Subject: Processor cooler for our 2U servers

Hello,

We build 2U rack servers and need an active heatsink, with its own fan, for the LGA 3647 processor with the narrow mounting. The chassis fans alone no longer cool our hottest processors. We would take 50,000 a year and aim at €20 each, delivered.

It must carry 205 W with the processor's lid at 90 °C or less and 35 °C air, which passes from the front of the chassis to the rear, day and night for five years. There is 73 mm above the lid. Centred on the processor we have 96 mm across, between the memory modules, and 125 mm along the air, fan lead included, except its last stretch to the header. The limit on mass is 600 g. A keyed four-pin PWM header behind the socket gives 12 V; please stay under 6 W. A 12 mm test finger must not reach the blades. Moulded plastics must be V-0.

The socket, in mm from the processor's centre, x toward the air inlet:
- M4 x 0.7 studs at (-47.3, 34.4), (47.3, -34.4) and (0, ±34.4). Their shoulders lie 1 below the lid's top and their ends 5.2 above the shoulders.
- The socket's own springs pull each middle stud with up to 665 N. Corner studs see up to 275 N.
- Guide posts at (-47.3, -34.4) and (47.3, 34.4) need clear holes of 5.4 and 4.2.
- The package is 76 x 56.5, its lid 69 x 50; it weighs 110 g. Each end wall of the socket has a cut-out 8 wide in its middle.

Treat these positions as good to 0.5 until we send the socket drawing.

The processor must go down attached to the cooler, one way round only, and lie flat before anything is tightened. Our fitters work from above with a T30 driver, 7 mm shank, set to 1.36 N m. No loose fasteners, please.

Our contractor casts, extrudes, moulds, machines, forges, presses, forms wire, brazes, solders and plates, and buys catalogue parts from the usual suppliers.

Regards

## Design

## What 205 W and 73 mm ask for

An air rise of 18 K needs 205 / (1.15 x 1,005 x 18) = 0.0099 m³/s, about 10 l/s. A 60 x 25 fan at 8,400 rpm gives 43 CFM, or 20 l/s, in free air, so about half must remain against the fins.

The clamp load is 2 x 665 = 1,330 N from the socket's springs, or 1,330 / (69 x 50) = 0.39 MPa on the lid. Each corner stud adds up to 275 N while it levels the cooler. The socket supplies the springs, so the cooler needs none.

## Which way the air goes, and how heat reaches the fin tops

| Choice | Option | Result |
|---|---|---|
| Air path | Fan on top, blowing down | Base, block and grease take 5.6 mm of the 73 and the fan 25, leaving 42 mm for fins before any intake gap. Warm air also leaves toward the inlet. Rejected. |
| | **Fan at the inlet end** | Fins can be 60 mm high, and the motor sits in the coolest air. |
| Fins | Extruded | A 1.28 mm gap 60 mm deep is 47:1, far beyond normal extrusion. Rejected. |
| | Copper sheet | 0.33 m² of surface at 0.4 thick is 66 cm³, or 590 g for the fins alone. Rejected. |
| | **Aluminium sheet** | The same fins weigh about 180 g. |
| Heat spreading | Base only | At 80 W/m²K a 60 mm fin is only about 40% effective. Little heat reaches the top. |
| | Vapour chamber | Spreads well, but is a dedicated part; the €20 aim rules it out. |
| | **Two 6 mm heat pipes** | Ordinary tube, bent to order, feeding the fins at 26.5 and 48 mm above the base. |

A 70 mm fan does not fit in the 67.4 mm above the base. A 60 mm fan does, and the fins match its height at 60.3 mm.

## A base with the pipes inside it

The base is 108 x 78 x 4 mm. Its width just covers the collars under the middle nuts, which span 76.4 mm. In copper it would add more than 150 g and break the mass limit, so it is 6061-T6 aluminium.

Solid copper goes only where heat is dense: a 72 x 52 x 1.5 mm block under the base. The pipes' lower legs are flattened to 7.2 x 3.9 mm and lie side by side on this block, in a Y-shaped window through the base. They touch the copper directly and stay below the fins' feet.

Grease 0.1 mm thick at 6 W/mK costs 205 x 0.0001 / (6 x 0.066 x 0.047) = 1.1 K.

## 47 fins around four nuts

The fins are 0.4 mm thick at 1.68 mm pitch. Twenty-seven middle fins run 74 mm along the air. Four inner fins a side stop at x = -43. Six outer fins a side run only from -43 to -6, so a driver can reach the middle nuts and the rear one.

The fins spread 78 mm wide behind a 60 mm fan. An aluminium shroud takes the air out to that width and also carries the fan. Its top flaps pass over the inner fins, which are therefore lower at the front. A film label closes the remaining gap on top, between fins and fan.

## Nuts that let the cooler lie flat

Each nut has 3.2 mm of thread on its stud, as much as an ordinary M4 nut, and can rise 4 mm in the base. The cooler therefore lies flat before a nut is turned, and undoing one nut does not jack up a corner. The difference of 0.8 mm is slack for errors in height: 0.5 for the stud's end, and 0.1 each for the milled block, the relief in the base and the clinched nut. With 4 mm of thread there would be no slack, and any error the wrong way would stand the cooler on a stud. The tail stops on the stud's shoulder, so the socket's springs set the load, not the fitter. A clinched rim, 7 mm across under a 6.2 mm hole, keeps the nut captive. The 0.5 mm float covers the uncertain stud positions. At the corner nuts it takes holes of 7 + 2 x 0.5 = 8 mm in the carrier; 7.8 mm would leave only 0.4 mm.

## Holding the processor, one way round

A moulded carrier hooks under the base. Two latches reach through the socket's end cut-outs and catch the package by 0.6 mm. Unlike keys fit the package's notches, unlike holes take the guide posts, and a peg fits one hole in the base. Each step goes together one way only.

## A fan built round a bought motor

The motor comes with ball bearings, for five years of continuous running, and with its driver board and plugged lead. We mould the frame and impeller. Blade tips run about 0.8 to 1 mm from the throat. The plug cannot pass a closed hole, so the wires enter one strut's channel sideways through a slit.

Guard rings 6 mm apart in 1.6 mm wire leave 4.4 mm gaps. The largest opening, near the centre, is just under 6 mm.

## Materials and processes at 50,000 a year

| Piece | Material | Process and what it asks |
|---|---|---|
| Base | 6061-T6, nickel | Stamp, mill reliefs, drill, tap; rounded corners |
| Contact block | Copper | Blank with 0.2 to spare; face after soldering |
| Middle and outer fins | 1050-H14, nickel | Progressive die that zips them; one thickness, straight flanges |
| Inner fins | 1050-H14, nickel | Stamped singly, as four are too few for that die; ears set the pitch |
| Nuts, collars | C10C steel, nickel | Cold-head; tap the nuts |
| Shroud | 5052-H32 | Progressive stamping; 1 mm inside bends, reliefs at their ends |
| Frame, impeller | PBT-GF30 V0 | Injection mould; draft, blades that do not overlap |
| Carrier | PC-ABS V0 | Injection mould; windows under the hooks |
| Guard | Mild steel wire, plated | Roll, bend, resistance-weld |
| Labels | PC and PET film | Die-cut |

Nickel lets solder wet the aluminium. Bought parts are the motor, two pipes, eight nylon push rivets, two M3 x 5 screws, the plugged lead and the grease.

## Order of assembly

1. Lay the block on a flat platen and the base on it, with solder paste.
2. Hook the inner fins to the middle stack, add the outer stacks and slide the pipes in from opposite sides.
3. Lower this pack onto the base and reflow at about 170 °C. That is gentle on the base's temper and holds the steam in the pipes to about 8 bar. Then mill the contact face flat.
4. Fit collars and nuts; clinch the tails.
5. Lay the lead in the frame; glue in the motor, then the impeller. Stick on the hub label, then rivet on guard and shroud.
6. Screw the shroud to the base. Add the other labels, grease and carrier.

## Check against the brief

| Target | Verdict |
|---|---|
| Lid 90 °C at 205 W | To be tested; estimate 77 °C |
| 73 mm above the lid | Met: 66.2 mm, label included |
| 96 mm across, centred | Met by the metal: a pipe tip reaches 41.2 mm from the centre, against 48. The lead is drawn at about 46, but nothing holds it there; a clip isn't in the model yet |
| 125 mm along the air, centred | Met: the guard reaches 55.6 mm, against 62.5 |
| 600 g | Met: about 500 g |
| 12 V, under 6 W | To be measured with our impeller; the motor is rated 4.6 W |
| Keyed four-pin header | Met by the plug; whether its lead of about 250 mm reaches depends on the header's place, which we must ask |
| Clamp load | To be tested; estimate 205 MPa beside the middle nuts, yield 276 |
| T30 driver, 7 mm shank | Met: 0.3 mm clear at the rear nut with the float used up |
| 1.36 N m | To be tested on the nuts; greased, they press with about 2.3 kN, or 300 MPa on the tail's 7.4 mm². That is near C10C's yield, so the steel's strength as headed must be settled first |
| One way only, captive fasteners | Met: post holes of 5.4 and 4.2 mm; 7 mm rims under 6.2 mm holes |
| Lies flat before tightening | Met, with 0.8 mm of slack: a nut rises 4 mm and screws on 3.2; to be tested with real tolerances |
| Processor held while lowered | To be tested; estimate 20 N, against 1.1 N of weight |
| 12 mm test finger | Met: just under 6 mm at the guard; the way in past the middle nuts narrows to 9.2 mm |
| V-0 plastics | To be tested; frame, impeller and carrier are V0 grades, and the nylon rivets and plug are ordered so |
| Five years | To be tested with the motor's supplier |
| €20 | Not costed; aluminium fins, ordinary pipes and a bought motor serve it, but quotes with delivery are still to come |

Weak spots still open:
- Between shroud and outer fins, 12 mm stays open beside each middle nut. Some air escapes there before it reaches the outer fins. If the lid then exceeds 90 °C, a side film must close the gap.
- Clamp load and heat may hollow the contact face by up to 0.07 mm, by estimate. Filled with grease, that costs up to 0.8 K more, which the lid test must include.
- The carrier's tall hooks strain 2 to 3% when bent furthest and may keep a small set. Their 0.8 mm catch must shrink or their arms get thinner.
- The plastic outside the carrier's two stud holes is only 0.6 mm wide. It must grow outward, for which the 96 mm leaves room.

Studs, posts, notches and cut-outs must be checked against the socket drawing before tools are cut.

design.py (build123d, millimetres) builds the pieces and their assembly, and ends with product, the parts list, where each made piece names the folder of its shop programs. Its other words: bodies: what moves as one, the first standing still; joins: how the copies of a body hold; joints: a tree, each at 0 in the pose drawn; flexible: thin and springy; stops: copies that meet at the end of a range; cables: drawn only; order: each copy with the way it comes from, and how far; show: about six seconds of the product at work; stands: false if it is held, hung or bolted down; mounted: what a wall, door or bench holds; set: formed after fitting; prop: only held or worked on; part_of: the larger machine; yearly: how many are made in a year; spec: the ratings, loads, sizes and flows of such a product; tools: tool points with their payload.

FILE: design.py
"""2U active heat sink for an LGA 3647 processor, narrow mounting, with a 60 mm fan."""
from math import acos, asin, atan2, cos, degrees, radians, sin, sqrt, tan

from build123d import *


SIDES = (1, -1)
UP = (Align.CENTER, Align.CENTER, Align.MIN)

# Processor, LGA 3647 package
cpu_l, cpu_w, cpu_board, cpu_h, cpu_z = 76, 56.5, 1.3, 3.7, 1.8
lid_l, lid_w, lid_r = 69, 50, 2
cpu_notches, cpu_notch_depth = {1: (20, 3), -1: (23, 2)}, 1.7  # unlike at the two ends: y and width
grease_l, grease_w, grease_t = 66, 47, 0.1

# Contact block, a flat plate under the base; its face is milled after soldering
block_l, block_w, block_t, block_r = 72, 52, 1.5, 2
block_z = cpu_z + cpu_h + grease_t

# Base plate, for the LGA 3647 narrow bolster plate; without its drawing, the places of studs and posts are good to 0.5
base_l, base_w, base_t, base_r, base_chamfer = 108, 78, 4, 1.5, 3.2
base_z = block_z + block_t
deck = base_z + base_t
nut_x, nut_y, nut_hole = 47.3, 34.4, 6.2  # nut and collar float 0.5 each way in the hole
nuts = [(-nut_x, nut_y), (nut_x, -nut_y), (0, -nut_y), (0, nut_y)]  # in the order of tightening
guide_x, guide_d = 48, 7.2  # each takes a guide post and, outside it, a hook of the carrier
guides = [(s * guide_x, s * nut_y) for s in SIDES]
relief_w, relief_h = 8.2, 2  # room under each nut for its clinched tail
notch_y, notch_w, notch_depth = 32, 5, 1.2  # for the carrier's end hooks
key_at = (48.4, -24)  # hole for the carrier's peg, which lets it on one way only
window_play, window_y, window_r, tongue_r = 0.4, 34.8, 3, 2  # the window in which the pipes lie
screw_d, screw_pitch = 3, 0.5
screw_x, screw_y = 28, 34.7
screws = [(screw_x, s * screw_y) for s in SIDES]

# Heat pipes, by the side of their bend: x of its foot, x and height of the upper leg, y of its tip
pipe_d, pipe_bend, pipe_reach = 6, 13, 35.8
pipes = {-1: (-14.3, -31, 48, 41.2), 1: (-23.1, -15, 26.5, -40)}
pipe_tip_r = {-1: 2, 1: 0.8}
flat_w, flat_h, flat_bend, flat_end = 7.2, 3.9, 18, 10  # the lower legs are flattened, and turn to lie side by side over the die
flat_y, flat_z = (flat_w + window_play) / 2, -base_t / 2

# Fins
fin_t, fin_pitch, fin_h = 0.4, 1.68, 60.3
fin_count = {"middle": 27, "inner": 4, "outer": 6}
fin_front, fin_short, fin_rear, fin_top_rear = 20, -6, -43, -39.5  # front ends under the shroud
fin_step, fin_r, fin_nose_r, fold_r = (47.5, 51), 1, 2.5, 0.2
flange_back, flange_gap = 2, (-24.7, -21.7)  # the top flanges begin so far from the rear edge, and break here
lock_xs, lock_w = (-34, -12.4), 1.2  # rows of locks: two ears of each fin grip a tooth of the next; the zipper die's own ears are not drawn
ear_w, ear_catch, ear_jaw, ear_play = 0.8, 0.3, 0.45, 0.02
slot_w, paste_w, paste_h = 6.8, 2, 5.2  # slot for a pipe's bend; notch for solder paste, up from the pipe's axis
inner_fold, inner_collar, paste_hole = 0.4, 0.9, (1.6, 4.7)  # the hole carries the paste notch on: across, over the axis
pipe_hole = 6.2
top = deck + fin_h

# Nuts: M4, hexalobular drive T30 (ISO 10664); thread and seat are greased
nut_d, nut_h, nut_shank, nut_thread, nut_pitch = 7.6, 4.7, 5.2, 4, 0.7
drive_a, drive_b, drive_r, drive_depth, mouth_d, mouth_h = 5.6, 4.05, 0.5, 2.8, 6.8, 0.8
collar_d, collar_bore, collar_h, edge_break = 7.6, 5.4, 2.7, 0.3
tail_bore, tail_h, clinch_d, clinch_h = 4.2, 2, 7, 0.6  # the tail's flat end stops on the stud's shoulder; in a lifted nut the thread clears the stud's end by 0.8
nut_lift = 4
nut_neck = collar_h + base_t - relief_h + nut_lift  # head to clinch

# Fan 60 x 25, holes 50 apart; its z runs from the outlet face to the inlet face
fan_w, fan_depth, fan_r, fan_x = 60, 25, 3.5, 25
fan_pitch, fan_hole, flange_t = 50, 4.3, 4
fan_holes = [(i * fan_pitch / 2, j * fan_pitch / 2) for i in SIDES for j in SIDES]
barrel_r, barrel_flare, barrel_z = 31.5, 32.8, (8, 19.5)
throat_r, mouth_r, throat_z, mouth_flat = 28.6, 31.5, (4.5, 20.5), 57.6
plate_d, plate_t, tube_d, socket_d, socket_h = 32, 1.5, 8, 11, throat_z[0]  # carries the motor
strut_w, strut_angle = 2.4, 33
lead = Rot(0, 0, -strut_angle)  # x along the strut that carries the lead
lead_d, core_wire = 3.4, 1.3
channel_w, channel_h, channel_wall, channel_start = 2.5, 3.6, 1, 11  # in one strut; it grips the four wires, two by two
entry_size, entry_angle = (8, 2.2), 60  # slit in the cup beside that strut: the lead, with its plug on, is laid in through it sideways
keeper_at, keeper_size = (19, 24.5), (3, 1.5, 0.9)  # tabs from either wall, which keep the wires off the shroud
draft = 0.75
fan_z = top - fan_w / 2  # flush with the fins, clear of the base

# Fan motor
cup_d, cup_z, shaft_d, glue_gap = 30, (7, 21), 3, 0.05
board_d, board_t, core_d, core_z, air_gap = 28, 1, 24, (8, 17.5), 0.5
tube_z, clip_d, clip_z = (0.2, 19), 5, (1.2, 2.4)
cup_hole, cup_t, peg_circle, peg_d, peg_h = 2.5, 1, 16, 2.2, 0.8  # holes in the cup, and the pegs that key the impeller to it

# Impeller
hub_d, hub_z, hub_r = 33, (7.5, 23.2), 0.6
land_h = 3  # without play or draft, it centres the hub on the cup
pocket_count, pocket_circle, pocket_size = 14, 27.6, (2.2, 4.4, 1.1)  # take putty when the built fan is balanced; that step is left out
blade_count, blade_tip, blade_span, blade_sweep = 7, 28, 44, 12
blade_z, blade_root_h, blade_tip_h, blade_camber = (9, 20.6), 2, 1.4, 0.25
blade_foil = (0.65, 0.9, 1, 1, 0.75)  # share of that thickness, from the trailing edge to the leading one

# Shroud
sheet_t, sheet_r = 1, 1
bend_r = sheet_r + sheet_t
wing_angle, shroud_rear, flap_y, flap_gap = 20, 6, 22.8, 0.4
vent_d, vent_h = 57, 53
foot_x, foot_y, foot_r, foot_hole, foot_sink = 32, 38.6, 2, 3.3, 4.7
bend_relief = 0.7
wall_h = fin_h - sheet_t - flap_gap
corner_x = fan_x - (base_w - fan_w) / 2 * tan(radians(wing_angle))
knee_set, corner_set = (bend_r * tan(radians(a / 2)) for a in (wing_angle, 90 - wing_angle))
wing_l = (base_w - fan_w) / 2 / cos(radians(wing_angle)) - knee_set - corner_set
wing = Pos(fan_x, fan_w / 2) * Rot(0, 0, wing_angle) * Pos(0, knee_set)  # x out of the wing's face, y along it

# Finger guard
wire_d, wire_bend, weld_sink = 1.6, 1.6, 0.04
ring_radii = {"A": 26.5, "B": 20.5, "C": 14.5, "D": 8.5}
leg_rise, leg_jog, leg_vee, eye_r, eye_angle = 4, 60, 6, 3.2, 300

# Push rivets, screws, labels, plug
rivet_d, rivet_head, rivet_head_h, rivet_barb, rivet_tail = 4.2, 7.2, 1.6, 5, 3.5
screw_l, screw_head = 5, 5
film_t, label_t, label_r = 0.25, 0.1, 2
top_label, top_label_x = (66, 47.5), -4.5
air_label, air_label_x = (20.5, 16), 39.5
type_label, type_label_at = (29, 6), (-22, fin_h - 3.6)
hub_label_d = 26
plug_size, plug_pitch, plug_at = (12.7, 10.2, 4.8), 2.54, (-62, 14)  # 4-pin PWM fan plug

# Carrier: it holds the package from above, clear of the socket's walls; only its two latches reach down, into the socket's cut-outs
carrier_z, carrier_t, carrier_wall, cpu_play = cpu_z + 2.3, 1.2, 1.2, 0.2
carrier_top = carrier_z + carrier_t
pad_x, pad_y, rest_l = 36, 16.5, 10
waist_l, waist_w, end_bar, rib_gap, stud_hole = 98, 60, 3, 0.4, 8
post_holes, post_slot = {-1: 5.4, 1: 4.2}, 0.6  # for the LGA 3647 bolster plate's large and small guide post
peg_size = (2, 2.4)  # across, and into the base
hook_t, hook_flat, hook_lead, hook_play, barb_play = 1, 2, 0.6, 0.1, 0.15  # flat: a tall hook's inner face, from its hole's middle; lead: lead-in at the tips
tall_hook, end_hook = (5, 2, 7, 0.8), (4.4, 3.6, 2.6, 0.45)  # width at the root and at the tip, height over the deck, catch
latch_w, latch_catch, latch_beam, latch_tab = 7, 0.6, 28, 5.4  # hold the processor; a press on the tab lets it go


def outline(points):
    """A face from corners (x, y) or (x, y, radius)."""
    with BuildSketch(mode=Mode.PRIVATE) as sketch:
        Polygon(*[p[:2] for p in points], align=None)
        for x, y, r in (p for p in points if len(p) > 2):
            fillet(sketch.vertices().sort_by_distance((x, y, 0))[0], r)
    face = sketch.face()
    return face if face.normal_at().Z > 0 else -face


def turned(points, mode=Mode.ADD):
    """Revolves a profile of (r, z) about z into the open part."""
    revolve(Plane.XZ * outline(points), Axis.Z, mode=mode)


def lean(height, angle=draft):
    return height * tan(radians(angle))


def base_outline():
    x, y = base_l / 2, base_w / 2
    near, far = -notch_y - notch_w / 2, -notch_y + notch_w / 2
    notch = [(x, near), (x - notch_depth, near), (x - notch_depth, far), (x, far)]
    half = [(x - base_chamfer, -y, base_r), (x, base_chamfer - y, base_r), *((*p, 0.5) for p in notch), (x, y, base_r)]
    return half + [(-p[0], -p[1], *p[2:]) for p in half]


def window_outline():
    """The room of both pipes' lower legs: each turns about a centre, and a round tongue ends between them."""
    half, end = flat_w / 2 + window_play, flat_end + window_r - window_play
    r, points = flat_bend + half, []
    a, b = (Vector(pipes[s][0] + flat_bend, s * (flat_y + flat_bend)) for s in (-1, 1))
    aside = (b - a).normalized().rotate(Axis.Z, 90) * sqrt((r + tongue_r) ** 2 - ((b - a).length / 2) ** 2)
    tongue = (a + b) / 2 + aside
    for s, centre in ((-1, a), (1, b)):
        x, y, turn = pipes[s][0], s * (flat_y + half), acos((centre - tongue).normalized().X)
        flare = flat_z * (x - pipes[s][1]) / (pipes[s][2] - flat_z)  # each arm widens toward the side to which its pipe leans as it rises
        points += [(end, y, window_r), (x + half, y, flat_bend - half), (x + half + max(flare, 0), s * window_y, tongue_r), (x - half + min(flare, 0), s * window_y, tongue_r),
                   (x - half, centre.Y - s * r * tan(turn / 2), r - 0.1)][::-s]
    apex = tongue - aside * tongue_r * (r + tongue_r) / aside.length ** 2
    return points[:5] + [(apex.X, apex.Y, tongue_r)] + points[5:]


def make_base_plate():
    with BuildPart() as part:
        with BuildSketch():
            add(outline(base_outline()))
            add(outline(window_outline()), mode=Mode.SUBTRACT)
            for places, d in ((nuts, nut_hole), (guides, guide_d), (screws, screw_d), ([key_at], screw_d - screw_pitch)):
                with Locations(*places):
                    Circle(d / 2, mode=Mode.SUBTRACT)
        extrude(amount=base_t)
        with BuildSketch():
            for x, y in nuts:
                SlotCenterPoint((x, 1.5 * y), (x, y), relief_w)
        extrude(amount=relief_h, mode=Mode.SUBTRACT)
    return part.part


def make_contact_block():
    with BuildPart() as part:
        with BuildSketch():
            RectangleRounded(block_l, block_w, block_r)
        extrude(amount=block_t)
    return part.part


def make_heat_pipe(side):
    low_x, high_x, high_z, tip = pipes[side]
    foot = (low_x, side * (pipe_reach - pipe_bend), flat_z)
    with BuildPart() as part:
        with BuildLine() as leg:
            FilletPolyline(foot, (low_x, side * flat_y, flat_z), (flat_end, side * flat_y, flat_z), radius=flat_bend)
        with BuildSketch(Plane(foot, (1, 0, 0), (0, side, 0))) as flat:
            SlotOverall(flat_w, flat_h)
        sweep(path=leg.wire())
        with BuildLine() as loop:
            FilletPolyline((low_x, 0, flat_z), (low_x, side * pipe_reach, flat_z), (high_x, side * pipe_reach, high_z), (high_x, tip, high_z), radius=pipe_bend)
        _, bend, *rest = loop.wire().order_edges()
        with BuildSketch(Plane(bend @ 0.6, (1, 0, 0), bend % 0.6)) as full:
            Circle(pipe_d / 2)
        sweep(path=Wire([bend.trim(0.6, 1), *rest]))
        sweep([flat.sketch, full.sketch], bend.trim(0, 0.6), multisection=True)  # from flat to round
        fillet(part.faces().sort_by_distance((high_x, tip, high_z))[0].edges(), pipe_tip_r[side])  # the welded tip
    return part.part


def pipe_arch(x, z, r, slant=0):
    """Corners of the round top over a pipe's upper leg, from rear to front, with the paste notch in it."""
    points, neck = [], asin(paste_w / 2 / r)
    for k in (-1, 1):
        flank = radians(90) + k * slant
        mid, far = (flank + neck) / 2, r / cos((flank - neck) / 2)
        corners = [(x + k * far * sin(mid), z + far * cos(mid), r - 0.05), (x + k * paste_w / 2, z + r * cos(neck)), (x + k * paste_w / 2, z + paste_h, 0.45 * paste_w)]
        points += corners[::-k]
    return points


def pipe_slot(side, edge=0):
    """The slanted slot for a pipe's bend, open at the fin's lower edge."""
    low_x, x, z, _ = pipes[side]
    slant = atan2(x - low_x, z - flat_z)
    foot, half = x - (z - edge) * tan(slant), slot_w / 2 / cos(slant)
    return [(foot - half, edge), *pipe_arch(x, z, slot_w / 2, slant), (foot + half, edge)]


def pipe_eye(x, z):
    """The hole for a pipe's upper leg."""
    r = pipe_hole / 2
    return [(x - r, z - r, r - 0.02), *pipe_arch(x, z, r), (x + r, z - r, r - 0.02)]


def fin_shape(kind, side=1):
    """Outline, flanges and pipe centres of one fin; x is mirrored on the -y side, so that all flanges point inward."""
    low, high = (fin_h - wall_h, wall_h) if kind == "inner" else (0, fin_h)  # the inner fins pass under the shroud's flaps
    if kind == "middle":
        rear, cut, through = [(-base_l / 2, high, flange_back), (-base_l / 2, low)], [], SIDES
    else:
        rear = [(fin_top_rear, high, fin_r), (fin_top_rear, fin_step[1], fin_r), (fin_rear, fin_step[0], fin_r), (fin_rear, low)]
        cut, through = pipe_slot(side, low), [-side]
    nose, nose_r, last = {"middle": (fin_front, fin_r, fin_front - fin_r), "inner": (fin_front, fin_r, shroud_rear - flap_gap), "outer": (fin_short, fin_nose_r, fin_short - fin_nose_r)}[kind]
    tooth, gap = lock_w / 2, lock_w / 2 + (kind != "outer") * ear_w
    steps = [(gap, high), (gap, wall_h)] * (kind == "middle") + [(tooth, wall_h), (tooth, fin_h)]
    teeth = [] if kind == "outer" else [(x + k * u, z) for x in lock_xs[::-1] for k in SIDES for u, z in steps[::k]]
    tops = sorted([rear[0][0] + flange_back, *flange_gap, *(x + k * gap for x in lock_xs for k in SIDES), last])
    feet = [rear[-1][0] + fin_t, *((cut[0][0] - fin_t, cut[-1][0] + 2 * fin_t) if cut else ()), nose - fin_t]
    flanges = [(a, b, z) for ends, z in ((tops, fin_h), (feet, 0)) for a, b in zip(ends[::2], ends[1::2])]
    return ([(side * p[0], *p[1:]) for p in (rear + cut + [(nose, low), (nose, high, nose_r)] + teeth)[::side]],
            [sorted([(side * a, z), (side * b, z)]) for a, b, z in flanges],
            [(side * pipes[s][1], pipes[s][2]) for s in through])


def lock_ear(x, k):
    """The ear on side k of the lock at x, from the flange's end round to its tip: (x, depth from the fin's face)."""
    root, flank, jaw = lock_w / 2 + ear_w, lock_w / 2 + 0.1, lock_w / 2 - ear_catch
    near, far = fin_pitch - ear_play, fin_pitch + fin_t + ear_play
    return [(x + k * u, depth) for u, depth in ((root, near - ear_jaw), (jaw, near - ear_jaw), (jaw, near), (flank, near), (flank, far), (jaw, far),
                                                (jaw, far + ear_jaw), (root - 0.1, far + ear_jaw), (root - 0.1, fin_pitch), (root, fin_pitch))]


def make_inner_fin(side):
    """Four are too few for the zipper die: they are stamped singly, and hooked on by their ears."""
    corners, flanges, holes = fin_shape("inner", side)
    with BuildPart() as part:
        with BuildSketch():
            add(outline(corners))
        extrude(amount=fin_t)
        for (a, z), (b, _) in flanges:
            way = -1 if z else 1
            root, inside = z + way * (fin_h - wall_h), z + way * fin_t
            with BuildSketch(Plane.YZ.offset(a)):
                add(outline([(root, 0), (z, 0, inner_fold + fin_t), (z, fin_pitch), (inside, fin_pitch), (inside, fin_t, inner_fold), (root, fin_t)]))
            extrude(amount=b - a)
        with BuildSketch(Plane.XZ.offset(-fin_h)):
            add([outline(lock_ear(side * x, k)) for x in lock_xs for k in SIDES])
        extrude(amount=fin_t)
        with Locations(*holes):
            Cylinder((pipe_hole + fin_t) / 2, fin_t + inner_collar, align=UP)
            Hole(pipe_hole / 2)
            with Locations((0, paste_hole[1])):
                Hole(paste_hole[0] / 2)
    return part.part


def make_fins(kind, side=1):
    corners, flanges, holes = fin_shape(kind, side)
    eyes = [outline(pipe_eye(*at)) for at in holes]
    with BuildPart() as plate:
        with BuildSketch():
            add(outline(corners))
            add(eyes, mode=Mode.SUBTRACT)
        extrude(amount=fin_t)
    with BuildPart() as fin:
        add(plate.part)
        with BuildSketch():  # flanges and collars
            for (a, z), (b, _) in flanges:
                with Locations(((a + b) / 2, abs(z - fin_t / 2))):
                    Rectangle(b - a, fin_t)
            offset(eyes, fin_t, mode=Mode.ADD)
            add(eyes, mode=Mode.SUBTRACT)
        extrude(amount=fin_pitch)
        with BuildSketch(Plane.YZ):
            add(outline([(0, 0), (fin_h, 0, fold_r), (fin_h, fin_pitch), (0, fin_pitch)]))
        extrude(amount=base_l, both=True, mode=Mode.INTERSECT)
    with BuildPart() as stack:
        with Locations(*[(0, 0, i * fin_pitch) for i in range(fin_count[kind] - 1)]):
            add(fin.part)
        with Locations((0, 0, (fin_count[kind] - 1) * fin_pitch)):
            add(plate.part if kind == "middle" else fin.part)
    return stack.part


def fin_face(kind):
    """y of a stack's outer face."""
    kinds = list(fin_count)
    beside = sum(fin_count[k] for k in kinds[1:kinds.index(kind) + 1])
    return ((fin_count["middle"] - 1) / 2 + beside) * fin_pitch + fin_t / 2


def drive_outline():
    """Six round lobes, and the round flutes that run into them."""
    lobe, tip, root = Vector(drive_a / 2 - drive_r, 0), Vector(drive_a / 2, 0), Vector(drive_b / 2, 0).rotate(Axis.Z, 30)
    flute_r = ((root - lobe).length ** 2 - drive_r ** 2) / (2 * (drive_r - (root - lobe).dot(root.normalized())))
    flank = lobe + (root + root.normalized() * flute_r - lobe).normalized() * drive_r
    back = Vector(flank.X, -flank.Y)
    with BuildSketch(mode=Mode.PRIVATE) as sketch:
        with BuildLine():
            for angle in range(0, 360, 60):
                for arc in ((back, tip, flank), (flank, root, back.rotate(Axis.Z, 60))):
                    ThreePointArc(*[p.rotate(Axis.Z, angle) for p in arc])
        make_face()
    return sketch.face()


def nut_head():
    """The head's profile, from the shank to the drive's mouth."""
    r = nut_d / 2
    return [(nut_shank / 2, 0), (r - edge_break, 0), (r, edge_break), (r, nut_h - edge_break / 2), (r - edge_break / 2, nut_h), (mouth_d / 2, nut_h), (drive_b / 2, nut_h - mouth_h)]


def make_nut(tail=None):
    end = -nut_neck - clinch_h
    tail = tail or [(tail_bore / 2, end, 0.1), (clinch_d / 2, end, 0.2), (clinch_d / 2, -nut_neck, 0.2), (nut_shank / 2, -nut_neck)]
    with BuildPart() as part:
        turned(nut_head() + [(nut_thread / 2, nut_h - mouth_h), (nut_thread / 2, end + tail_h), (tail_bore / 2, end + tail_h)] + tail)
        with BuildSketch(Plane.XY.offset(nut_h)):
            add(drive_outline())
        extrude(amount=-drive_depth, mode=Mode.SUBTRACT)
    return part.part


def make_nut_collar():
    with BuildPart() as part:
        Cylinder(collar_d / 2, collar_h, align=UP)
        chamfer(part.edges().filter_by(GeomType.CIRCLE), edge_break / 2)
        Hole(collar_bore / 2)
    return part.part


def vent_outline():
    """The fan's opening about its middle: a circle with flats above and below."""
    r, h = vent_d / 2, vent_h / 2
    flat = sqrt(r * r - h * h)
    turn = acos(flat / r) / 2
    quarter = [(flat, h), (r, r * tan(turn), r - 0.1)]
    half = quarter + [(p[0], -p[1], *p[2:]) for p in quarter[::-1]]
    return half + [(-p[0], -p[1], *p[2:]) for p in half]


def foot_outline():
    a, b = ((wing * Pos(sheet_r, along)).position for along in (0, wing_l))
    return [(a.X, a.Y), (foot_x, a.Y, foot_r), (foot_x, foot_y, foot_r), (b.X + (foot_y - b.Y) / tan(radians(wing_angle)), foot_y), (b.X, b.Y)]


def flap_outline():
    y, root = base_w / 2 - bend_r, corner_x - corner_set
    return [(shroud_rear, y), (shroud_rear, flap_y, fin_r), (fan_x, flap_y, fin_r), (fan_x, fan_w / 2), (corner_x + lean(bend_r, wing_angle), y), (root, y)]

def make_shroud():
    y, root, low = base_w / 2, corner_x - corner_set, bend_r + bend_relief
    inner = sheet_t / bend_r
    with BuildPart() as part:
        with BuildSketch():  # front, wing and side
            add(outline([(fan_x, 0), (fan_x, fan_w / 2, bend_r), (corner_x, y, bend_r), (shroud_rear, y), (shroud_rear, y - sheet_t),
                         (corner_x - corner_set * inner, y - sheet_t, sheet_r), (fan_x - sheet_t, fan_w / 2 - knee_set * inner, sheet_r), (fan_x - sheet_t, 0)]))
        extrude(amount=wall_h)
        with BuildSketch():  # reliefs beside the foot
            with Locations((root, fan_w / 2 - knee_set - bend_relief)):
                Rectangle(base_w, base_w, align=Align.MIN)
        extrude(amount=low, mode=Mode.SUBTRACT)
        with BuildSketch(Plane.XY.offset(fin_h - low)):  # relief beside the flap
            with Locations(wing * Pos(0, wing_l)):
                Rectangle(base_w, base_w, align=(Align.CENTER, Align.MIN))
            with Locations((root, y)):
                Rectangle(base_w, base_w / 2, align=(Align.MAX, Align.CENTER))
        extrude(amount=low, mode=Mode.SUBTRACT)
        for plane, length in ((Plane((root, y - bend_r, fin_h - bend_r), (0, 1, 0), (1, 0, 0)), shroud_rear - root),
                              (Plane(wing * Plane((sheet_r, 0, bend_r), (-1, 0, 0), (0, -1, 0)).location), -wing_l)):
            with BuildSketch(plane):  # the bends of flap and foot
                Circle(bend_r)
                Circle(sheet_r, mode=Mode.SUBTRACT)
                Rectangle(bend_r, bend_r, align=Align.MIN, mode=Mode.INTERSECT)
                with Locations((sheet_r, 0)):
                    Rectangle(sheet_t, bend_relief, align=(Align.MIN, Align.MAX))
            extrude(amount=length)
        with BuildSketch(Plane.XY.offset(fin_h - sheet_t)):
            add(outline(flap_outline()))
        with BuildSketch():
            add(outline(foot_outline()))
        extrude(amount=sheet_t)
        with Locations((screw_x, screw_y, sheet_t)):
            CounterSinkHole(foot_hole / 2, foot_sink / 2, sheet_t, 90)
        mirror(about=Plane.XZ)
        with BuildSketch(Plane((fan_x, 0, fan_z - deck), (0, 1, 0), (1, 0, 0))):  # fan 60 seat
            add(outline(vent_outline()))
            with Locations(*fan_holes):
                Circle(fan_hole / 2)
        extrude(amount=-sheet_t, mode=Mode.SUBTRACT)
    return part.part


def fan_body():
    """The frame's outside: two square flanges and the barrel between them."""
    far, taper = fan_w * 0.75, lean(fan_pitch / sqrt(2) - barrel_flare, 1)
    near_t, far_t = flange_t + taper, flange_t + taper - lean(far - barrel_flare, 1)
    with BuildPart() as part:
        with BuildSketch():
            RectangleRounded(fan_w, fan_w, fan_r)
        extrude(amount=fan_depth)
        turned([(far, far_t), (barrel_flare, near_t), (barrel_r, barrel_z[0]), (barrel_r, barrel_z[1]), (barrel_flare, fan_depth - near_t), (far, fan_depth - far_t)], Mode.SUBTRACT)
    return part.part


def fan_airway():
    """The throat, flared at both ends as far as the square allows."""
    rear, front = throat_z
    with BuildPart() as part:
        turned([(0, 0), (mouth_r, 0), (throat_r, rear), (throat_r + lean(front - rear), front), (mouth_r, fan_depth), (0, fan_depth)])
        with BuildSketch(Plane.XY.offset(rear)) as square:
            Rectangle(mouth_flat, mouth_flat)
        room = extrude(square.sketch, fan_depth - rear, taper=-0.6, mode=Mode.PRIVATE) + extrude(square.sketch, -rear, taper=-draft, mode=Mode.PRIVATE)
        add(room, mode=Mode.INTERSECT)
    return part.part


def lead_channel():
    """From the motor's board to the frame's side; past the barrel it cuts through the flange. A slit opens its start to the airway."""
    with BuildPart() as part:
        for start, depth in ((channel_start, channel_h), (barrel_flare + 0.5, socket_h)):
            with BuildSketch(Plane(lead * Plane.YZ.offset(start).location)):
                add(outline([(k * (channel_w / 2 + lean(channel_h - z, 2)), z) for k, z in ((-1, 0), (1, 0), (1, depth), (-1, depth))]))
            extrude(amount=fan_w / 2)
        with BuildSketch():
            with Locations(lead * Pos(channel_start, channel_w / 2) * Rot(0, 0, entry_angle)):
                Rectangle(*entry_size, align=(Align.MIN, Align.MAX))
        extrude(amount=socket_h, taper=2)
    return part.part


def keepers():
    """The two tabs over the channel, and the windows behind them."""
    length, reach, thick = keeper_size
    places = [lead * Pos(at, k * (channel_w - reach + 0.2) / 2) for at, k in zip(keeper_at, SIDES)]
    with BuildPart() as tabs:
        with Locations(*places):
            Box(length, reach + 0.2, thick, align=UP)
    with BuildPart() as windows:
        with BuildSketch(Plane.XY.offset(thick)):
            with Locations(*places):
                Rectangle(length, reach + 0.2)
        extrude(amount=socket_h - thick, taper=-1)
    return tabs.part, windows.part


def motor_cup():
    """The outside of the cup that carries the motor."""
    with BuildPart() as part:
        Cone(plate_d / 2 - lean(socket_h), plate_d / 2, socket_h, align=UP)
    return part.part


def make_fan_frame():
    rim, boss, slope = plate_d / 2 - plate_t, socket_d / 2, lean(socket_h, 1)
    tabs, windows = keepers()
    with BuildPart() as spider:
        for n, width in enumerate((channel_w + 2 * channel_wall + 1, strut_w, strut_w, strut_w)):
            with BuildSketch(Plane(Rot(0, 0, 90 * n) * lead * Plane.YZ.offset(rim - 1).location)):
                with Locations((0, socket_h / 2)):
                    Trapezoid(width, socket_h, 85, rotation=180)
            extrude(amount=barrel_r - rim + 1.5)
        add(motor_cup())
        turned([(boss + slope, plate_t, 0.5), (rim - slope, plate_t, 0.5), (rim, socket_h), (boss, socket_h)], Mode.SUBTRACT)
        Hole(tube_d / 2 + glue_gap)
    with BuildPart() as part:
        add(fan_body())
        add(fan_airway(), mode=Mode.SUBTRACT)
        add(spider.part)
        add([lead_channel(), windows], mode=Mode.SUBTRACT)
        add(tabs)
        with Locations(*fan_holes):
            Hole(fan_hole / 2)
    return part.part


def blade_loft(inner, outer, low):
    """A loft along one blade between two radii: the blade itself, or with low all that lies under its middle."""
    with BuildPart() as part:
        for s, share in zip((0, 0.25, 0.5, 0.75, 1), blade_foil):
            z = blade_z[0] + (blade_z[1] - blade_z[0]) * (s + blade_camber * s * (1 - s))
            at = Rot(0, 0, blade_span * s) * Pos(hub_d / 2, 0) * Rot(0, 0, blade_sweep) * Plane.XZ.location
            a, b, root, tip = inner - hub_d / 2, outer - hub_d / 2, share * blade_root_h / 2, share * blade_tip_h / 2
            with BuildSketch(Plane(at)):
                add(outline([(a, low), (b, low), (b, z), (a, z)] if low else [(a, z - root), (b, z - tip), (b, z + tip), (a, z + root)]))
        loft()
    return part.part


def impeller_room():
    """The seat of the rotor cup."""
    r, land = cup_d / 2, cup_z[1] - land_h
    with BuildPart() as part:
        turned([(0, hub_z[0]), (r + glue_gap + lean(land - hub_z[0]), hub_z[0]), (r + glue_gap, land - 0.5), (r, land), (r, cup_z[1]), (0, cup_z[1])])
    return part.part


def make_impeller():
    rear, front = hub_z
    r, slope = hub_d / 2, lean(front - rear, 1)
    with BuildPart() as step:  # under each blade the hub's draft runs the other way
        turned([(0, rear), (r + 0.1, rear), (r + 0.1 + slope, front), (0, front)])
    with BuildPart() as part:
        turned([(0, rear), (r, rear), (r - slope, front, hub_r), (0, front)])
        with PolarLocations(0, blade_count):
            add(blade_loft(r - 0.7, blade_tip, 0))
            add(blade_loft(r - 0.5, blade_tip, rear - 1) & step.part)
        add(impeller_room(), mode=Mode.SUBTRACT)
        with BuildSketch(Plane.XY.offset(cup_z[1])):
            with PolarLocations(peg_circle / 2, 3):
                Circle(peg_d / 2)
        extrude(amount=-peg_h)
        with BuildSketch(Plane.XY.offset(front)):
            with PolarLocations(pocket_circle / 2, pocket_count):
                RectangleRounded(*pocket_size[:2], 0.5)
        extrude(amount=-pocket_size[2], mode=Mode.SUBTRACT)
    return part.part


def make_motor_stator():
    """Bearing tube with two ball bearings, driver board and wound core."""
    with BuildPart() as part:
        for d, low, high in ((tube_d, *tube_z), (board_d, socket_h, socket_h + board_t), (core_d, *core_z)):
            with Locations((0, 0, low)):
                Cylinder(d / 2, high - low, align=UP)
        Hole(shaft_d / 2 + 0.03)
        Cylinder(clip_d / 2 + air_gap, clip_z[1] + 0.1, align=UP, mode=Mode.SUBTRACT)
    return part.part


def make_motor_rotor():
    """Steel cup with ring magnet, shaft and clip."""
    low, high = cup_z
    shaft, clip, magnet, seat = shaft_d / 2, clip_d / 2, core_d / 2 + air_gap, tube_z[1] + 0.1
    with BuildPart() as part:
        turned([(0, clip_z[0]), (clip, clip_z[0]), (clip, clip_z[1]), (shaft, clip_z[1]), (shaft, seat), (clip, seat), (clip, high - cup_t - 0.3),
                (magnet, high - cup_t - 0.3), (magnet, low), (cup_d / 2, low), (cup_d / 2, high, 0.5), (0, high)])
        with Locations((0, 0, high)), PolarLocations(peg_circle / 2, 3):
            Hole(cup_hole / 2, cup_t)
    return part.part


def make_guard_ring(size):
    with BuildPart() as part:
        Torus(ring_radii[size], wire_d / 2)
    return part.part


def leg_moves():
    """Half a leg, from the point of its V to the end of an eye: ("FEED", length), ("TURN", angle), ("BEND", angle, radius)."""
    jog = radians(leg_jog)
    slope = (leg_rise - 2 * wire_bend * (1 - cos(jog))) / sin(jog)
    neck = sqrt((eye_r + wire_bend) ** 2 - wire_bend ** 2)
    run = fan_pitch / sqrt(2) - neck - 2 * wire_bend * sin(jog) - slope * cos(jog) - leg_vee
    return [("BEND", 45, leg_vee), ("FEED", run), ("TURN", 90), ("BEND", leg_jog, wire_bend), ("FEED", slope), ("TURN", 180), ("BEND", leg_jog, wire_bend),
            ("TURN", 90), ("BEND", degrees(acos(wire_bend / (eye_r + wire_bend))), wire_bend), ("TURN", 180), *[("BEND", eye_angle / 2, eye_r)] * 2]


def leg_path():
    """That half's centre line, and the way its last bend points."""
    at, heading, toward = Vector(leg_vee * (sqrt(2) - 1), 0, leg_rise), Vector(0, 1, 0), Vector(1, 0, 0)
    with BuildLine() as path:
        for word, size, *radius in leg_moves():
            if word == "TURN":
                toward = toward.rotate(Axis((0, 0, 0), heading), size)
            elif word == "FEED":
                at = Line(at, at + heading * size) @ 1
            else:
                centre, axis = at + toward * radius[0], Axis((0, 0, 0), heading.cross(toward))
                at = ThreePointArc(*[centre - toward.rotate(axis, size * k / 2) * radius[0] for k in range(3)]) @ 1
                heading, toward = heading.rotate(axis, size), toward.rotate(axis, size)
    return path.wire(), at, heading, toward


def make_guard_leg():
    path = leg_path()[0]
    with BuildPart() as part:
        with BuildSketch(Plane(path @ 0, z_dir=path % 0)):
            Circle(wire_d / 2)
        sweep(path=path)
        mirror(about=Plane.XZ)
    return part.part


def make_push_rivet(grip):
    """With its pin pushed home; the head bears on z = 0."""
    end = -grip - rivet_tail
    with BuildPart() as part:
        turned([(0, rivet_head_h), (rivet_head / 4, rivet_head_h, 5), (rivet_head / 2, 0.6, 0.5), (rivet_head / 2, 0), (rivet_d / 2, 0), (rivet_d / 2, -grip), (rivet_barb / 2, -grip),
                (rivet_barb / 2, -grip - 0.6), (1.6, end + 1), (1, end + 1), (1, end, 0.6), (0, end)])
        with BuildSketch(Plane.XY.offset(end)):
            Rectangle(rivet_head, 0.8)
            Rectangle(0.8, rivet_head)
            Circle(1.1, mode=Mode.SUBTRACT)
        extrude(amount=rivet_tail + flange_t, mode=Mode.SUBTRACT)
    return part.part


def make_shroud_screw():
    """z = 0 is the rim of the countersink."""
    proud, r = (screw_head - foot_sink) / 2, screw_d / 2
    with BuildPart() as part:
        turned([(0, proud + 0.2), (screw_head / 2, proud + 0.2), (screw_head / 2, proud), (r, r - foot_sink / 2), (r, proud + 0.5 - screw_l), (r - 0.3, proud + 0.2 - screw_l), (0, proud + 0.2 - screw_l)])
        for plane in (Plane.XZ, Plane.YZ):
            with BuildSketch(plane):
                add(outline([(-r, proud + 0.2), (-0.4, -1.3), (0.4, -1.3), (r, proud + 0.2)]))
            extrude(amount=0.35, both=True, mode=Mode.SUBTRACT)
    return part.part


def hook_taper(size, y):
    """The room that a hook fills, seen along x."""
    root, tip, high, _ = size
    with BuildPart() as part:
        with BuildSketch(Plane.YZ):
            add(outline([(y - root / 2, carrier_z), (y + root / 2, carrier_z), (y + tip / 2, deck + high), (y - tip / 2, deck + high)]))
        extrude(amount=base_l)
    return part.part


def carrier_hooks():
    """The two hooks at the +x end, and the windows under their barbs."""
    barb, slope = deck + barb_play, lean(deck - carrier_z)
    r, x = guide_d / 2 - hook_play, base_l / 2 - notch_depth + hook_play
    out, back = r + hook_play + tall_hook[3], x - hook_play - end_hook[3]
    with BuildPart() as post:  # round to the hole, flat to the guide post
        turned([(0, carrier_z), (r - slope, carrier_z), (r, barb), (out, barb), (out, barb + 0.6), (r - hook_lead, deck + tall_hook[2]), (0, deck + tall_hook[2])])
        split(bisect_by=Plane((hook_flat, 0, carrier_z), z_dir=(1, 0, -lean(1, 0.5))))
    with BuildPart() as round_window:
        turned([(r - hook_t / 2, carrier_z), (base_l / 2 - nut_x + 2, carrier_z), (base_l / 2 - nut_x + 2, carrier_top), (out, barb), (r - hook_t / 2, barb)])
        split(bisect_by=Plane.YZ.offset(hook_flat + 0.2))
    with BuildPart() as blade:
        with BuildSketch(Plane.XZ):
            add(outline([(x + slope, carrier_z), (x + hook_t + slope, carrier_z), (x + hook_t - 0.05, deck + end_hook[2]), (x + hook_lead - 0.1, deck + end_hook[2]), (back, barb + 0.4), (back, barb), (x, barb)]))
        extrude(amount=base_w, both=True)
    with BuildPart() as flat_window:
        with BuildSketch(Plane.XZ):
            add(outline([(x + hook_t / 2, carrier_z), (x + hook_t / 2, barb), (back, barb), (back - 0.3, carrier_z)]))
        extrude(amount=base_w, both=True)
    tall, end = hook_taper(tall_hook, nut_y), hook_taper(end_hook, -notch_y)
    return [[Pos(guides[0]) * a.part & tall, b.part & end] for a, b in ((post, blade), (round_window, flat_window))]


def make_carrier():
    x, y = base_l / 2, base_w / 2
    seat_l, open_l, open_w = cpu_l + 2 * cpu_play, lid_l + 2 * cpu_play, lid_w + 2 * cpu_play
    hooks, windows = carrier_hooks()
    with BuildSketch() as opening:  # for the lid, and for the latches at its ends
        RectangleRounded(open_l, open_w, lid_r)
        RectangleRounded(waist_l - 2 * end_bar, latch_beam, 1)
    with BuildPart() as latch:
        with BuildSketch(Plane.XZ):
            at, tip = seat_l / 2, cpu_l / 2 - latch_catch
            back, end, knob = at + carrier_wall, at + carrier_wall + latch_tab, carrier_z - 0.8
            add(outline([(at, 0), (back - lean(carrier_z), 0), (back, carrier_z, 0.5), (end - 2, carrier_z), (end - 1.2, knob), (end, knob), (end, carrier_top),
                         (at, carrier_top), (at, cpu_z), (tip, cpu_z), (tip, cpu_z - 0.2)]))
        extrude(amount=latch_w / 2, both=True)
    with BuildPart() as part:
        with BuildSketch(Plane.XY.offset(carrier_z)):  # frame with four corner pads
            Rectangle(waist_l, waist_w)
            with GridLocations(x + pad_x, y + pad_y, 2, 2):
                RectangleRounded(x - pad_x, y - pad_y, 0.5)
            add(opening.sketch, mode=Mode.SUBTRACT)
            with Locations(*nuts[:2]):
                Circle(stud_hole / 2, mode=Mode.SUBTRACT)
            with Locations((-nut_x, -nut_y)):
                Circle(post_holes[-1] / 2, mode=Mode.SUBTRACT)
            with Locations((nut_x, nut_y)):
                SlotOverall(post_holes[1] + post_slot, post_holes[1], rotation=degrees(atan2(nut_y, nut_x)), mode=Mode.SUBTRACT)
        extrude(amount=carrier_t)
        with BuildSketch(Plane.XY.offset(carrier_z)):  # rim round the lid, over the package's margin
            RectangleRounded(open_l + 2 * carrier_wall, open_w + 4 * carrier_wall, lid_r)
            add(opening.sketch, mode=Mode.SUBTRACT)
        extrude(amount=cpu_z + cpu_board + cpu_play - carrier_z)
        with BuildSketch(Plane.XY.offset(carrier_z)):  # keys in the package's notches
            for end, (at, width) in cpu_notches.items():
                with Locations((end * (cpu_l - cpu_notch_depth + cpu_play) / 2, at)):
                    RectangleRounded(cpu_notch_depth - cpu_play, width - 2 * cpu_play, 0.3)
        extrude(amount=cpu_z + cpu_play - carrier_z)
        for length, width, high in ((waist_l, waist_w, base_z), (seat_l + 2 * carrier_wall, block_w + 2 * (rib_gap + carrier_wall), base_z - rib_gap)):
            with BuildSketch(Plane.XY.offset(carrier_z)):  # two ribs all round; the inner one's ends are the latches' springs
                RectangleRounded(length, width, carrier_wall + 0.5)
                RectangleRounded(length - 2 * carrier_wall, width - 2 * carrier_wall, 0.5, mode=Mode.SUBTRACT)
            extrude(amount=high - carrier_z)
        with Locations((*key_at, carrier_top)):
            Cone(peg_size[0] / 2 + 0.1, peg_size[0] / 2, base_z + peg_size[1] - carrier_top, align=UP)
        with BuildSketch(Plane.XY.offset(carrier_top)):  # ribs that bear under the base
            with Locations(*[(s * (x - rest_l / 2), s * (y - carrier_wall / 2)) for s in SIDES]):
                RectangleRounded(rest_l, carrier_wall, 0.5)
            with Locations(*[(s * (x - carrier_wall / 2), -s * (pad_y + rest_l / 2)) for s in SIDES]):
                RectangleRounded(carrier_wall, rest_l, 0.5)
        extrude(amount=base_z - carrier_top)
        with BuildSketch(Plane.XY.offset(carrier_top)):  # post that marks the pin 1 corner
            post = base_chamfer - 0.5
            add(outline([(x - 0.2, 0.2 - y), (x - 0.2, post - y - 0.2), (x - post + 0.2, 0.2 - y)]))
        extrude(amount=deck - 1 - carrier_top, taper=draft)
        with PolarLocations(0, 2):
            add(latch.part)
            add(windows, mode=Mode.SUBTRACT)
            add(hooks)
    return part.part


def make_film(size, thickness):
    with BuildPart() as part:
        with BuildSketch():
            RectangleRounded(*size, label_r)
        extrude(amount=thickness)
    return part.part


def make_hub_label():
    with BuildPart() as part:
        Cylinder(hub_label_d / 2, label_t, align=UP)
    return part.part


def make_processor():
    with BuildPart() as part:
        with BuildSketch():
            Rectangle(cpu_l, cpu_w)
            for end, (at, width) in cpu_notches.items():
                with Locations((end * cpu_l / 2, at)):
                    Rectangle(2 * cpu_notch_depth, width, mode=Mode.SUBTRACT)
        extrude(amount=cpu_board)
        with BuildSketch():
            RectangleRounded(lid_l, lid_w, lid_r)
        extrude(amount=cpu_h)
    return part.part


def make_fan_plug():
    length, width, height = plug_size
    with BuildPart() as part:
        Box(length, width, height, align=UP)
        with Locations(*[(0, k * plug_pitch, height) for k in (-0.7, 1.7)]):  # keying ribs, either side of the 4-pin PWM header's tab at pins 1 to 3
            Box(length / 2, 0.8, 1, align=UP)
        with BuildSketch(Plane.YZ.offset(-length / 2)):
            with Locations((0, height / 2)), GridLocations(plug_pitch, 0, 4, 1):
                Rectangle(1, 1)
        extrude(amount=length / 2, mode=Mode.SUBTRACT)
    return part.part


fan = Plane((fan_x, 0, fan_z), (0, 1, 0), (1, 0, 0)).location
guard = fan * Pos(0, 0, fan_depth + wire_d / 2)
rings = guard * Pos(0, 0, leg_rise - wire_d + weld_sink)


def fin_place(kind, side=1):
    return Rot(0, 0, 90 - 90 * side) * Pos(0, fin_face(kind), deck) * Rot(90, 0, 0)

if __name__ == "__main__":
    nut, collar, leg, screw = make_nut(), make_nut_collar(), make_guard_leg(), make_shroud_screw()
    near_fin, far_fin = make_inner_fin(-1), make_inner_fin(1)
    inner_steps = [i * fin_pitch for i in reversed(range(fin_count["inner"]))]
    guard_rivet, shroud_rivet = make_push_rivet(flange_t + wire_d + 0.05), make_push_rivet(flange_t + sheet_t + 0.05)
    assembly = Compound(children=[
        Pos(0, 0, base_z) * make_base_plate(),  # Base plate-1
        Pos(0, 0, block_z) * make_contact_block(),  # Contact block-1
        fin_place("middle") * make_fins("middle"),  # Middle fins-1
        *[fin_place("inner", -1) * Pos(0, 0, z) * near_fin for z in inner_steps],  # Near inner fin
        fin_place("outer", -1) * make_fins("outer", -1),  # Near outer fins-1
        *[fin_place("inner") * Pos(0, 0, z) * far_fin for z in inner_steps],  # Far inner fin
        fin_place("outer") * make_fins("outer"),  # Far outer fins-1
        Pos(0, 0, deck) * make_heat_pipe(-1),  # Tall heat pipe-1
        Pos(0, 0, deck) * make_heat_pipe(1),  # Short heat pipe-1
        *[Pos(x, y, deck) * collar for x, y in nuts],  # Nut collar
        *[Pos(x, y, deck + collar_h) * nut for x, y in nuts],  # Nut
        Pos(0, 0, deck) * make_shroud(),  # Shroud-1
        *[Pos(x, y, deck + sheet_t) * screw for x, y in screws],  # Shroud screw
        fan * make_fan_frame(),  # Fan frame-1
        fan * make_motor_stator(),  # Fan motor stator-1
        fan * make_motor_rotor(),  # Fan motor rotor-1
        fan * make_impeller(),  # Impeller-1
        fan * Pos(0, 0, -label_t) * make_hub_label(),  # Hub label-1
        *[guard * Rot(0, 0, a) * leg for a in (0, 180)],  # Guard leg
        rings * make_guard_ring("A"),  # Guard ring A-1
        rings * make_guard_ring("B"),  # Guard ring B-1
        rings * make_guard_ring("C"),  # Guard ring C-1
        rings * make_guard_ring("D"),  # Guard ring D-1
        *[guard * Pos(x, y, wire_d / 2) * guard_rivet for x, y in fan_holes],  # Guard rivet
        *[fan * Pos(x, y, -sheet_t) * Rot(180, 0, 0) * shroud_rivet for x, y in fan_holes],  # Shroud rivet
        Pos(top_label_x, 0, top) * make_film(top_label, film_t),  # Top label-1
        Pos(air_label_x, 0, top) * make_film(air_label, label_t),  # Airflow label-1
        Pos(type_label_at[0], fin_face("outer"), deck + type_label_at[1]) * Rot(-90, 0, 0) * make_film(type_label, label_t),  # Type label-1
        Pos(0, 0, block_z - grease_t) * make_film((grease_l, grease_w), grease_t),  # Thermal grease-1
        make_carrier(),  # Carrier-1
        Pos(0, 0, cpu_z) * make_processor(),  # Processor-1
        Pos(*plug_at) * Rot(0, 0, 90) * make_fan_plug(),  # Fan plug-1
    ])


def copies(name, count):
    return [f"{name}-{i + 1}" for i in range(count)]


def put(names, way, travel):
    return {"put": names if isinstance(names, list) else [names], "from": way, "travel": travel}


def lead_route():
    """The lead's middle: from the motor's board, along its channel, along the +y side and round to the plug."""
    c, s, side = cos(radians(strut_angle)), sin(radians(strut_angle)), base_w / 2 + 5
    x, z = fan_x + channel_h - core_wire, fan_z - (fan_w / 2 + 4) * s / c
    return [((fan_x + socket_h - core_wire, (channel_start + 1) * c, fan_z - (channel_start + 1) * s), (-0.2, c, -s)),
            *(((x, r * c, fan_z - r * s), (0, c, -s)) for r in (plate_d / 2, fan_w / 2 / c + 1)),
            ((x - 1, fan_w / 2 + 5, z), (-0.4, 1, -0.2)), ((fan_x - 7, side - 1, z - 1), (-1, 0.2, -0.1)), ((shroud_rear, side, deck + 4), (-1, 0, 0)),
            *(((x, side, deck + 3), (-1, 0, 0)) for x in (-6, -18, -30, -42)), ((plug_at[0] + 4, side - 4, deck - 2), (-1, -1, -0.3)),
            ((plug_at[0], plug_at[1] + plug_size[0] / 2, plug_size[2] / 2), (0, -1, 0))]


def wire_route(k):
    """One of the four wires: bunched in channel and sleeve, twisted beyond it, spread at the plug."""
    route = lead_route()
    for i, ((x, y, z), way) in enumerate(route):
        r, a = 0.9 if i < 6 else core_wire, radians(90 * k + 45 + 110 * max(i - 5, 0))
        across = Vector(way).cross(Vector(0, 0, 1)).normalized()
        off = Vector((k - 1.5) * plug_pitch, 0, 0) if i == len(route) - 1 else (across * cos(a) + Vector(0, 0, sin(a))) * r
        yield ["frame", list(Vector(x, y, z) + off), list(way)]


PX, NX, PY, NY, PZ, NZ = [1, 0, 0], [-1, 0, 0], [0, 1, 0], [0, -1, 0], [0, 0, 1], [0, 0, -1]
near, far = ([*copies(f"{side} inner fin", fin_count["inner"]), f"{side} outer fins-1"] for side in ("Near", "Far"))
guard_rings = [f"Guard ring {size}-1" for size in ring_radii]
motor = "brushless motor with driver board and two ball bearings for fan 60 x 25, 12 V 4.6 W 8400 rpm 43 CFM 207 Pa"
# the motor is sold without frame or blades: flow and pressure in its name are those of a whole fan of this size and speed

product = {
    "name": "2U active CPU heat sink with fan",
    "yearly": 50000,
    "part_of": "2U server",
    "stands": False, "mounted": ["Processor-1"],  # the socket bears the processor, and its sprung studs pull on the nuts; none of it is drawn
    "pieces": {
        "Base plate": {"folder": "base_plate", "material": "aluminium 6061-T6", "finish": "nickel"},
        "Contact block": {"folder": "contact_block", "material": "copper", "finish": "copper"},
        **{name: {"folder": name.lower().replace(" ", "_"), "material": "aluminium 1050-H14", "finish": "nickel"}
           for name in ("Middle fins", "Near inner fin", "Near outer fins", "Far inner fin", "Far outer fins")},
        # bought bent and sealed; drawn solid, without wick and water
        "Tall heat pipe": {"bought": "heat pipe 6 x 170, one end flattened to 3.9, sintered wick, nickel-plated", "material": "copper", "finish": "nickel", "grams": 17},
        "Short heat pipe": {"bought": "heat pipe 6 x 155, one end flattened to 3.9, sintered wick, nickel-plated", "material": "copper", "finish": "nickel", "grams": 15},
        "Nut": {"folder": "nut", "material": "cold-heading steel C10C", "finish": "nickel", "set": True,
                "threads": [{"male": False, "d": nut_thread, "pitch": nut_pitch, "from": [0, 0, nut_h - drive_depth], "to": [0, 0, tail_h - nut_neck - clinch_h]}]},
        "Nut collar": {"folder": "nut_collar", "material": "cold-heading steel C10C", "finish": "nickel"},
        "Shroud": {"folder": "shroud", "material": "aluminium 5052-H32", "finish": "aluminium"},
        "Shroud screw": {"bought": "countersunk screw M3x5, small head, cross recess, nylon locking patch", "material": "steel", "finish": "blackened steel",
                         "threads": [{"male": True, "d": screw_d, "pitch": screw_pitch, "from": [0, 0, -0.9], "to": [0, 0, 0.35 - screw_l]}]},
        "Fan frame": {"folder": "fan_frame", "material": "PBT-GF30 V0", "finish": "black plastic"},
        "Impeller": {"folder": "impeller", "material": "PBT-GF30 V0", "finish": "black plastic"},
        "Fan motor stator": {"bought": motor, "material": "steel", "finish": "dark grey paint", "grams": 24},
        "Fan motor rotor": {"bought": motor, "material": "steel", "finish": "zinc steel", "grams": 16},
        "Hub label": {"folder": "hub_label", "material": "PET", "finish": "white plastic"},
        "Guard leg": {"folder": "guard_leg", "material": "mild steel S235", "finish": "chrome"},
        **{f"Guard ring {size}": {"folder": f"guard_ring_{size.lower()}", "material": "mild steel S235", "finish": "chrome"} for size in ring_radii},
        "Guard rivet": {"bought": "nylon push pin rivet 4.2, grip 5.6, V-0", "material": "PA6", "finish": "black plastic", "flexible": True},
        "Shroud rivet": {"bought": "nylon push pin rivet 4.2, grip 5, V-0", "material": "PA6", "finish": "black plastic", "flexible": True},
        "Top label": {"folder": "top_label", "material": "PC", "finish": "black plastic"},
        "Airflow label": {"folder": "airflow_label", "material": "PET", "finish": "white plastic"},
        "Type label": {"folder": "type_label", "material": "PET", "finish": "white plastic"},
        "Thermal grease": {"bought": "thermal grease, printed 0.1 mm thick, 6 W/mK", "material": "silicone", "finish": "grey plastic", "grams": 0.8},
        "Carrier": {"folder": "carrier", "material": "PC-ABS V0", "finish": "black plastic"},
        "Processor": {"bought": "processor LGA 3647, 205 W", "material": "copper", "finish": "nickel", "grams": 110, "prop": True},
        "Fan plug": {"bought": "4-pin PWM fan plug 2.54, keyed, V-0, crimped on its lead", "material": "PA6", "finish": "white plastic", "grams": 1},
    },
    "bodies": {"frame": [], "rotor": ["Fan motor rotor-1", "Impeller-1"], **{f"nut {i + 1}": [name] for i, name in enumerate(copies("Nut", 4))}},
    "joins": [
        # one reflow, clamped on a flat platen, with low-melting solder, which wets the nickel on the aluminium
        *[[name, "Base plate-1", "solder"] for name in ["Contact block-1", "Middle fins-1", *near, *far]],
        *[["Tall heat pipe-1", name, "solder"] for name in ["Contact block-1", "Middle fins-1", *far]],
        *[["Short heat pipe-1", name, "solder"] for name in ["Contact block-1", "Middle fins-1", *near]],
        # resistance welds where the wires cross; the butt weld that closes each ring is not listed
        *[[ring, name, "weld"] for ring in guard_rings for name in copies("Guard leg", 2)],
        *[[name, "Fan frame-1", "snap"] for name in copies("Guard rivet", 4) + copies("Shroud rivet", 4)],
        ["Fan motor stator-1", "Fan frame-1", "glue"], ["Impeller-1", "Fan motor rotor-1", "glue"],
        ["Hub label-1", "Fan frame-1", "glue"], ["Airflow label-1", "Fan frame-1", "glue"],
        *[["Top label-1", name, "glue"] for name in ("Middle fins-1", "Shroud-1", "Fan frame-1")], ["Type label-1", "Far outer fins-1", "glue"],
        ["Thermal grease-1", "Contact block-1", "glue"], ["Thermal grease-1", "Processor-1", "rests"],  # a paste that only clings
        ["Carrier-1", "Base plate-1", "snap"], ["Processor-1", "Carrier-1", "snap"],
    ],
    "joints": [
        {"name": "fan", "type": "hinge", "on": "frame", "moves": "rotor", "at": [fan_x + fan_depth / 2, 0, fan_z], "axis": PX},
        # each nut runs down its stud, which belongs to the socket, to a shoulder
        *[{"name": f"nut {i + 1}", "type": "turn-slide", "on": "frame", "moves": f"nut {i + 1}", "at": [x, y, deck], "axis": PZ, "range": [0, nut_lift]} for i, (x, y) in enumerate(nuts)],
    ],
    "stops": [{"joint": f"nut {n}.slide", "at": at, "between": [f"Nut-{n}", other]} for n in range(1, 5) for at, other in ((0, f"Nut collar-{n}"), (nut_lift, "Base plate-1"))],
    "cables": [
        # the lead is about 250 long; its slack is left out
        {"d": lead_d, "finish": "black rubber", "through": [["frame", list(at), list(way)] for at, way in lead_route()[2:6]]},
        # ground, 12 V, tachometer, PWM
        *[{"d": core_wire, "finish": f"{colour} plastic", "through": list(wire_route(k))} for k, colour in enumerate(("black", "red", "yellow", "blue"))],
    ],
    "order": [
        {"put": ["Contact block-1"]}, put("Base plate-1", PZ, 10),
        {"group": "fin pack", "steps": [
            {"put": ["Middle fins-1"]}, *[put(name, PZ, 65) for name in near[:-1] + far[:-1]], put(near[-1], NY, 10), put(far[-1], PY, 10),
            put("Tall heat pipe-1", NY, 85), put("Short heat pipe-1", PY, 85)]},
        put("@fin pack", PZ, 10), put(copies("Nut collar", 4), PZ, 65), put(copies("Nut", 4), PZ, 70),
        {"group": "guard", "steps": [{"put": ["Guard ring A-1"]}, put(copies("Guard leg", 2), PX, 10), put(guard_rings[1:], NX, 10)]},
        {"group": "fan", "steps": [
            {"put": ["Fan frame-1"]}, put(["Fan motor stator-1", "Fan motor rotor-1"], PX, 30), put("Impeller-1", PX, 25), put("Hub label-1", NX, 5),
            put("@guard", PX, 10), put(copies("Guard rivet", 4), PX, 15), put("Shroud-1", NX, 15), put(copies("Shroud rivet", 4), NX, 30)]},
        put("@fan", PZ, 65), put(copies("Shroud screw", 2), PZ, 65), put("Fan plug-1", PZ, 10),  # the plug comes crimped on the motor's lead
        put(["Top label-1", "Airflow label-1"], PZ, 5), put("Type label-1", PY, 5), put("Thermal grease-1", NZ, 5),
        put("Carrier-1", NZ, 20), put("Processor-1", NZ, 10),  # the installer clips the processor into the carrier first
    ],
    "show": [{"move": {f"nut {n}.slide": nut_lift for n in range(1, 5)}, "seconds": 0.5},
             *[{"move": {f"nut {n}.slide": 0, f"nut {n}.turn": -round(360 * nut_lift / nut_pitch)}, "seconds": 0.7} for n in range(1, 5)],
             {"move": {"fan": 2880}, "seconds": 3.5, "steady": True}],
    "spec": {
        "mates": [["Fan frame-1", "fan 60"], ["Shroud-1", "fan 60 seat"], ["Nut-1", "M4"]],
        "swap": {"pull": PZ, "grip": "Shroud-1", "tools": True, "undo": copies("Nut", 4)},
        "air": {"in": PX, "watts": 205, "rise": 18, "inlet": 35},
        # the middle nuts draw up the socket's springs, 1330 N at most; the corner nuts level the module
        "loads": [{"on": "Base plate-1", "newtons": 275 if x else 665, "way": NZ, "at": [x, y, deck]} for x, y in nuts],
        "volts": 12, "watts": 4.6, "grams": 500,
    },
}
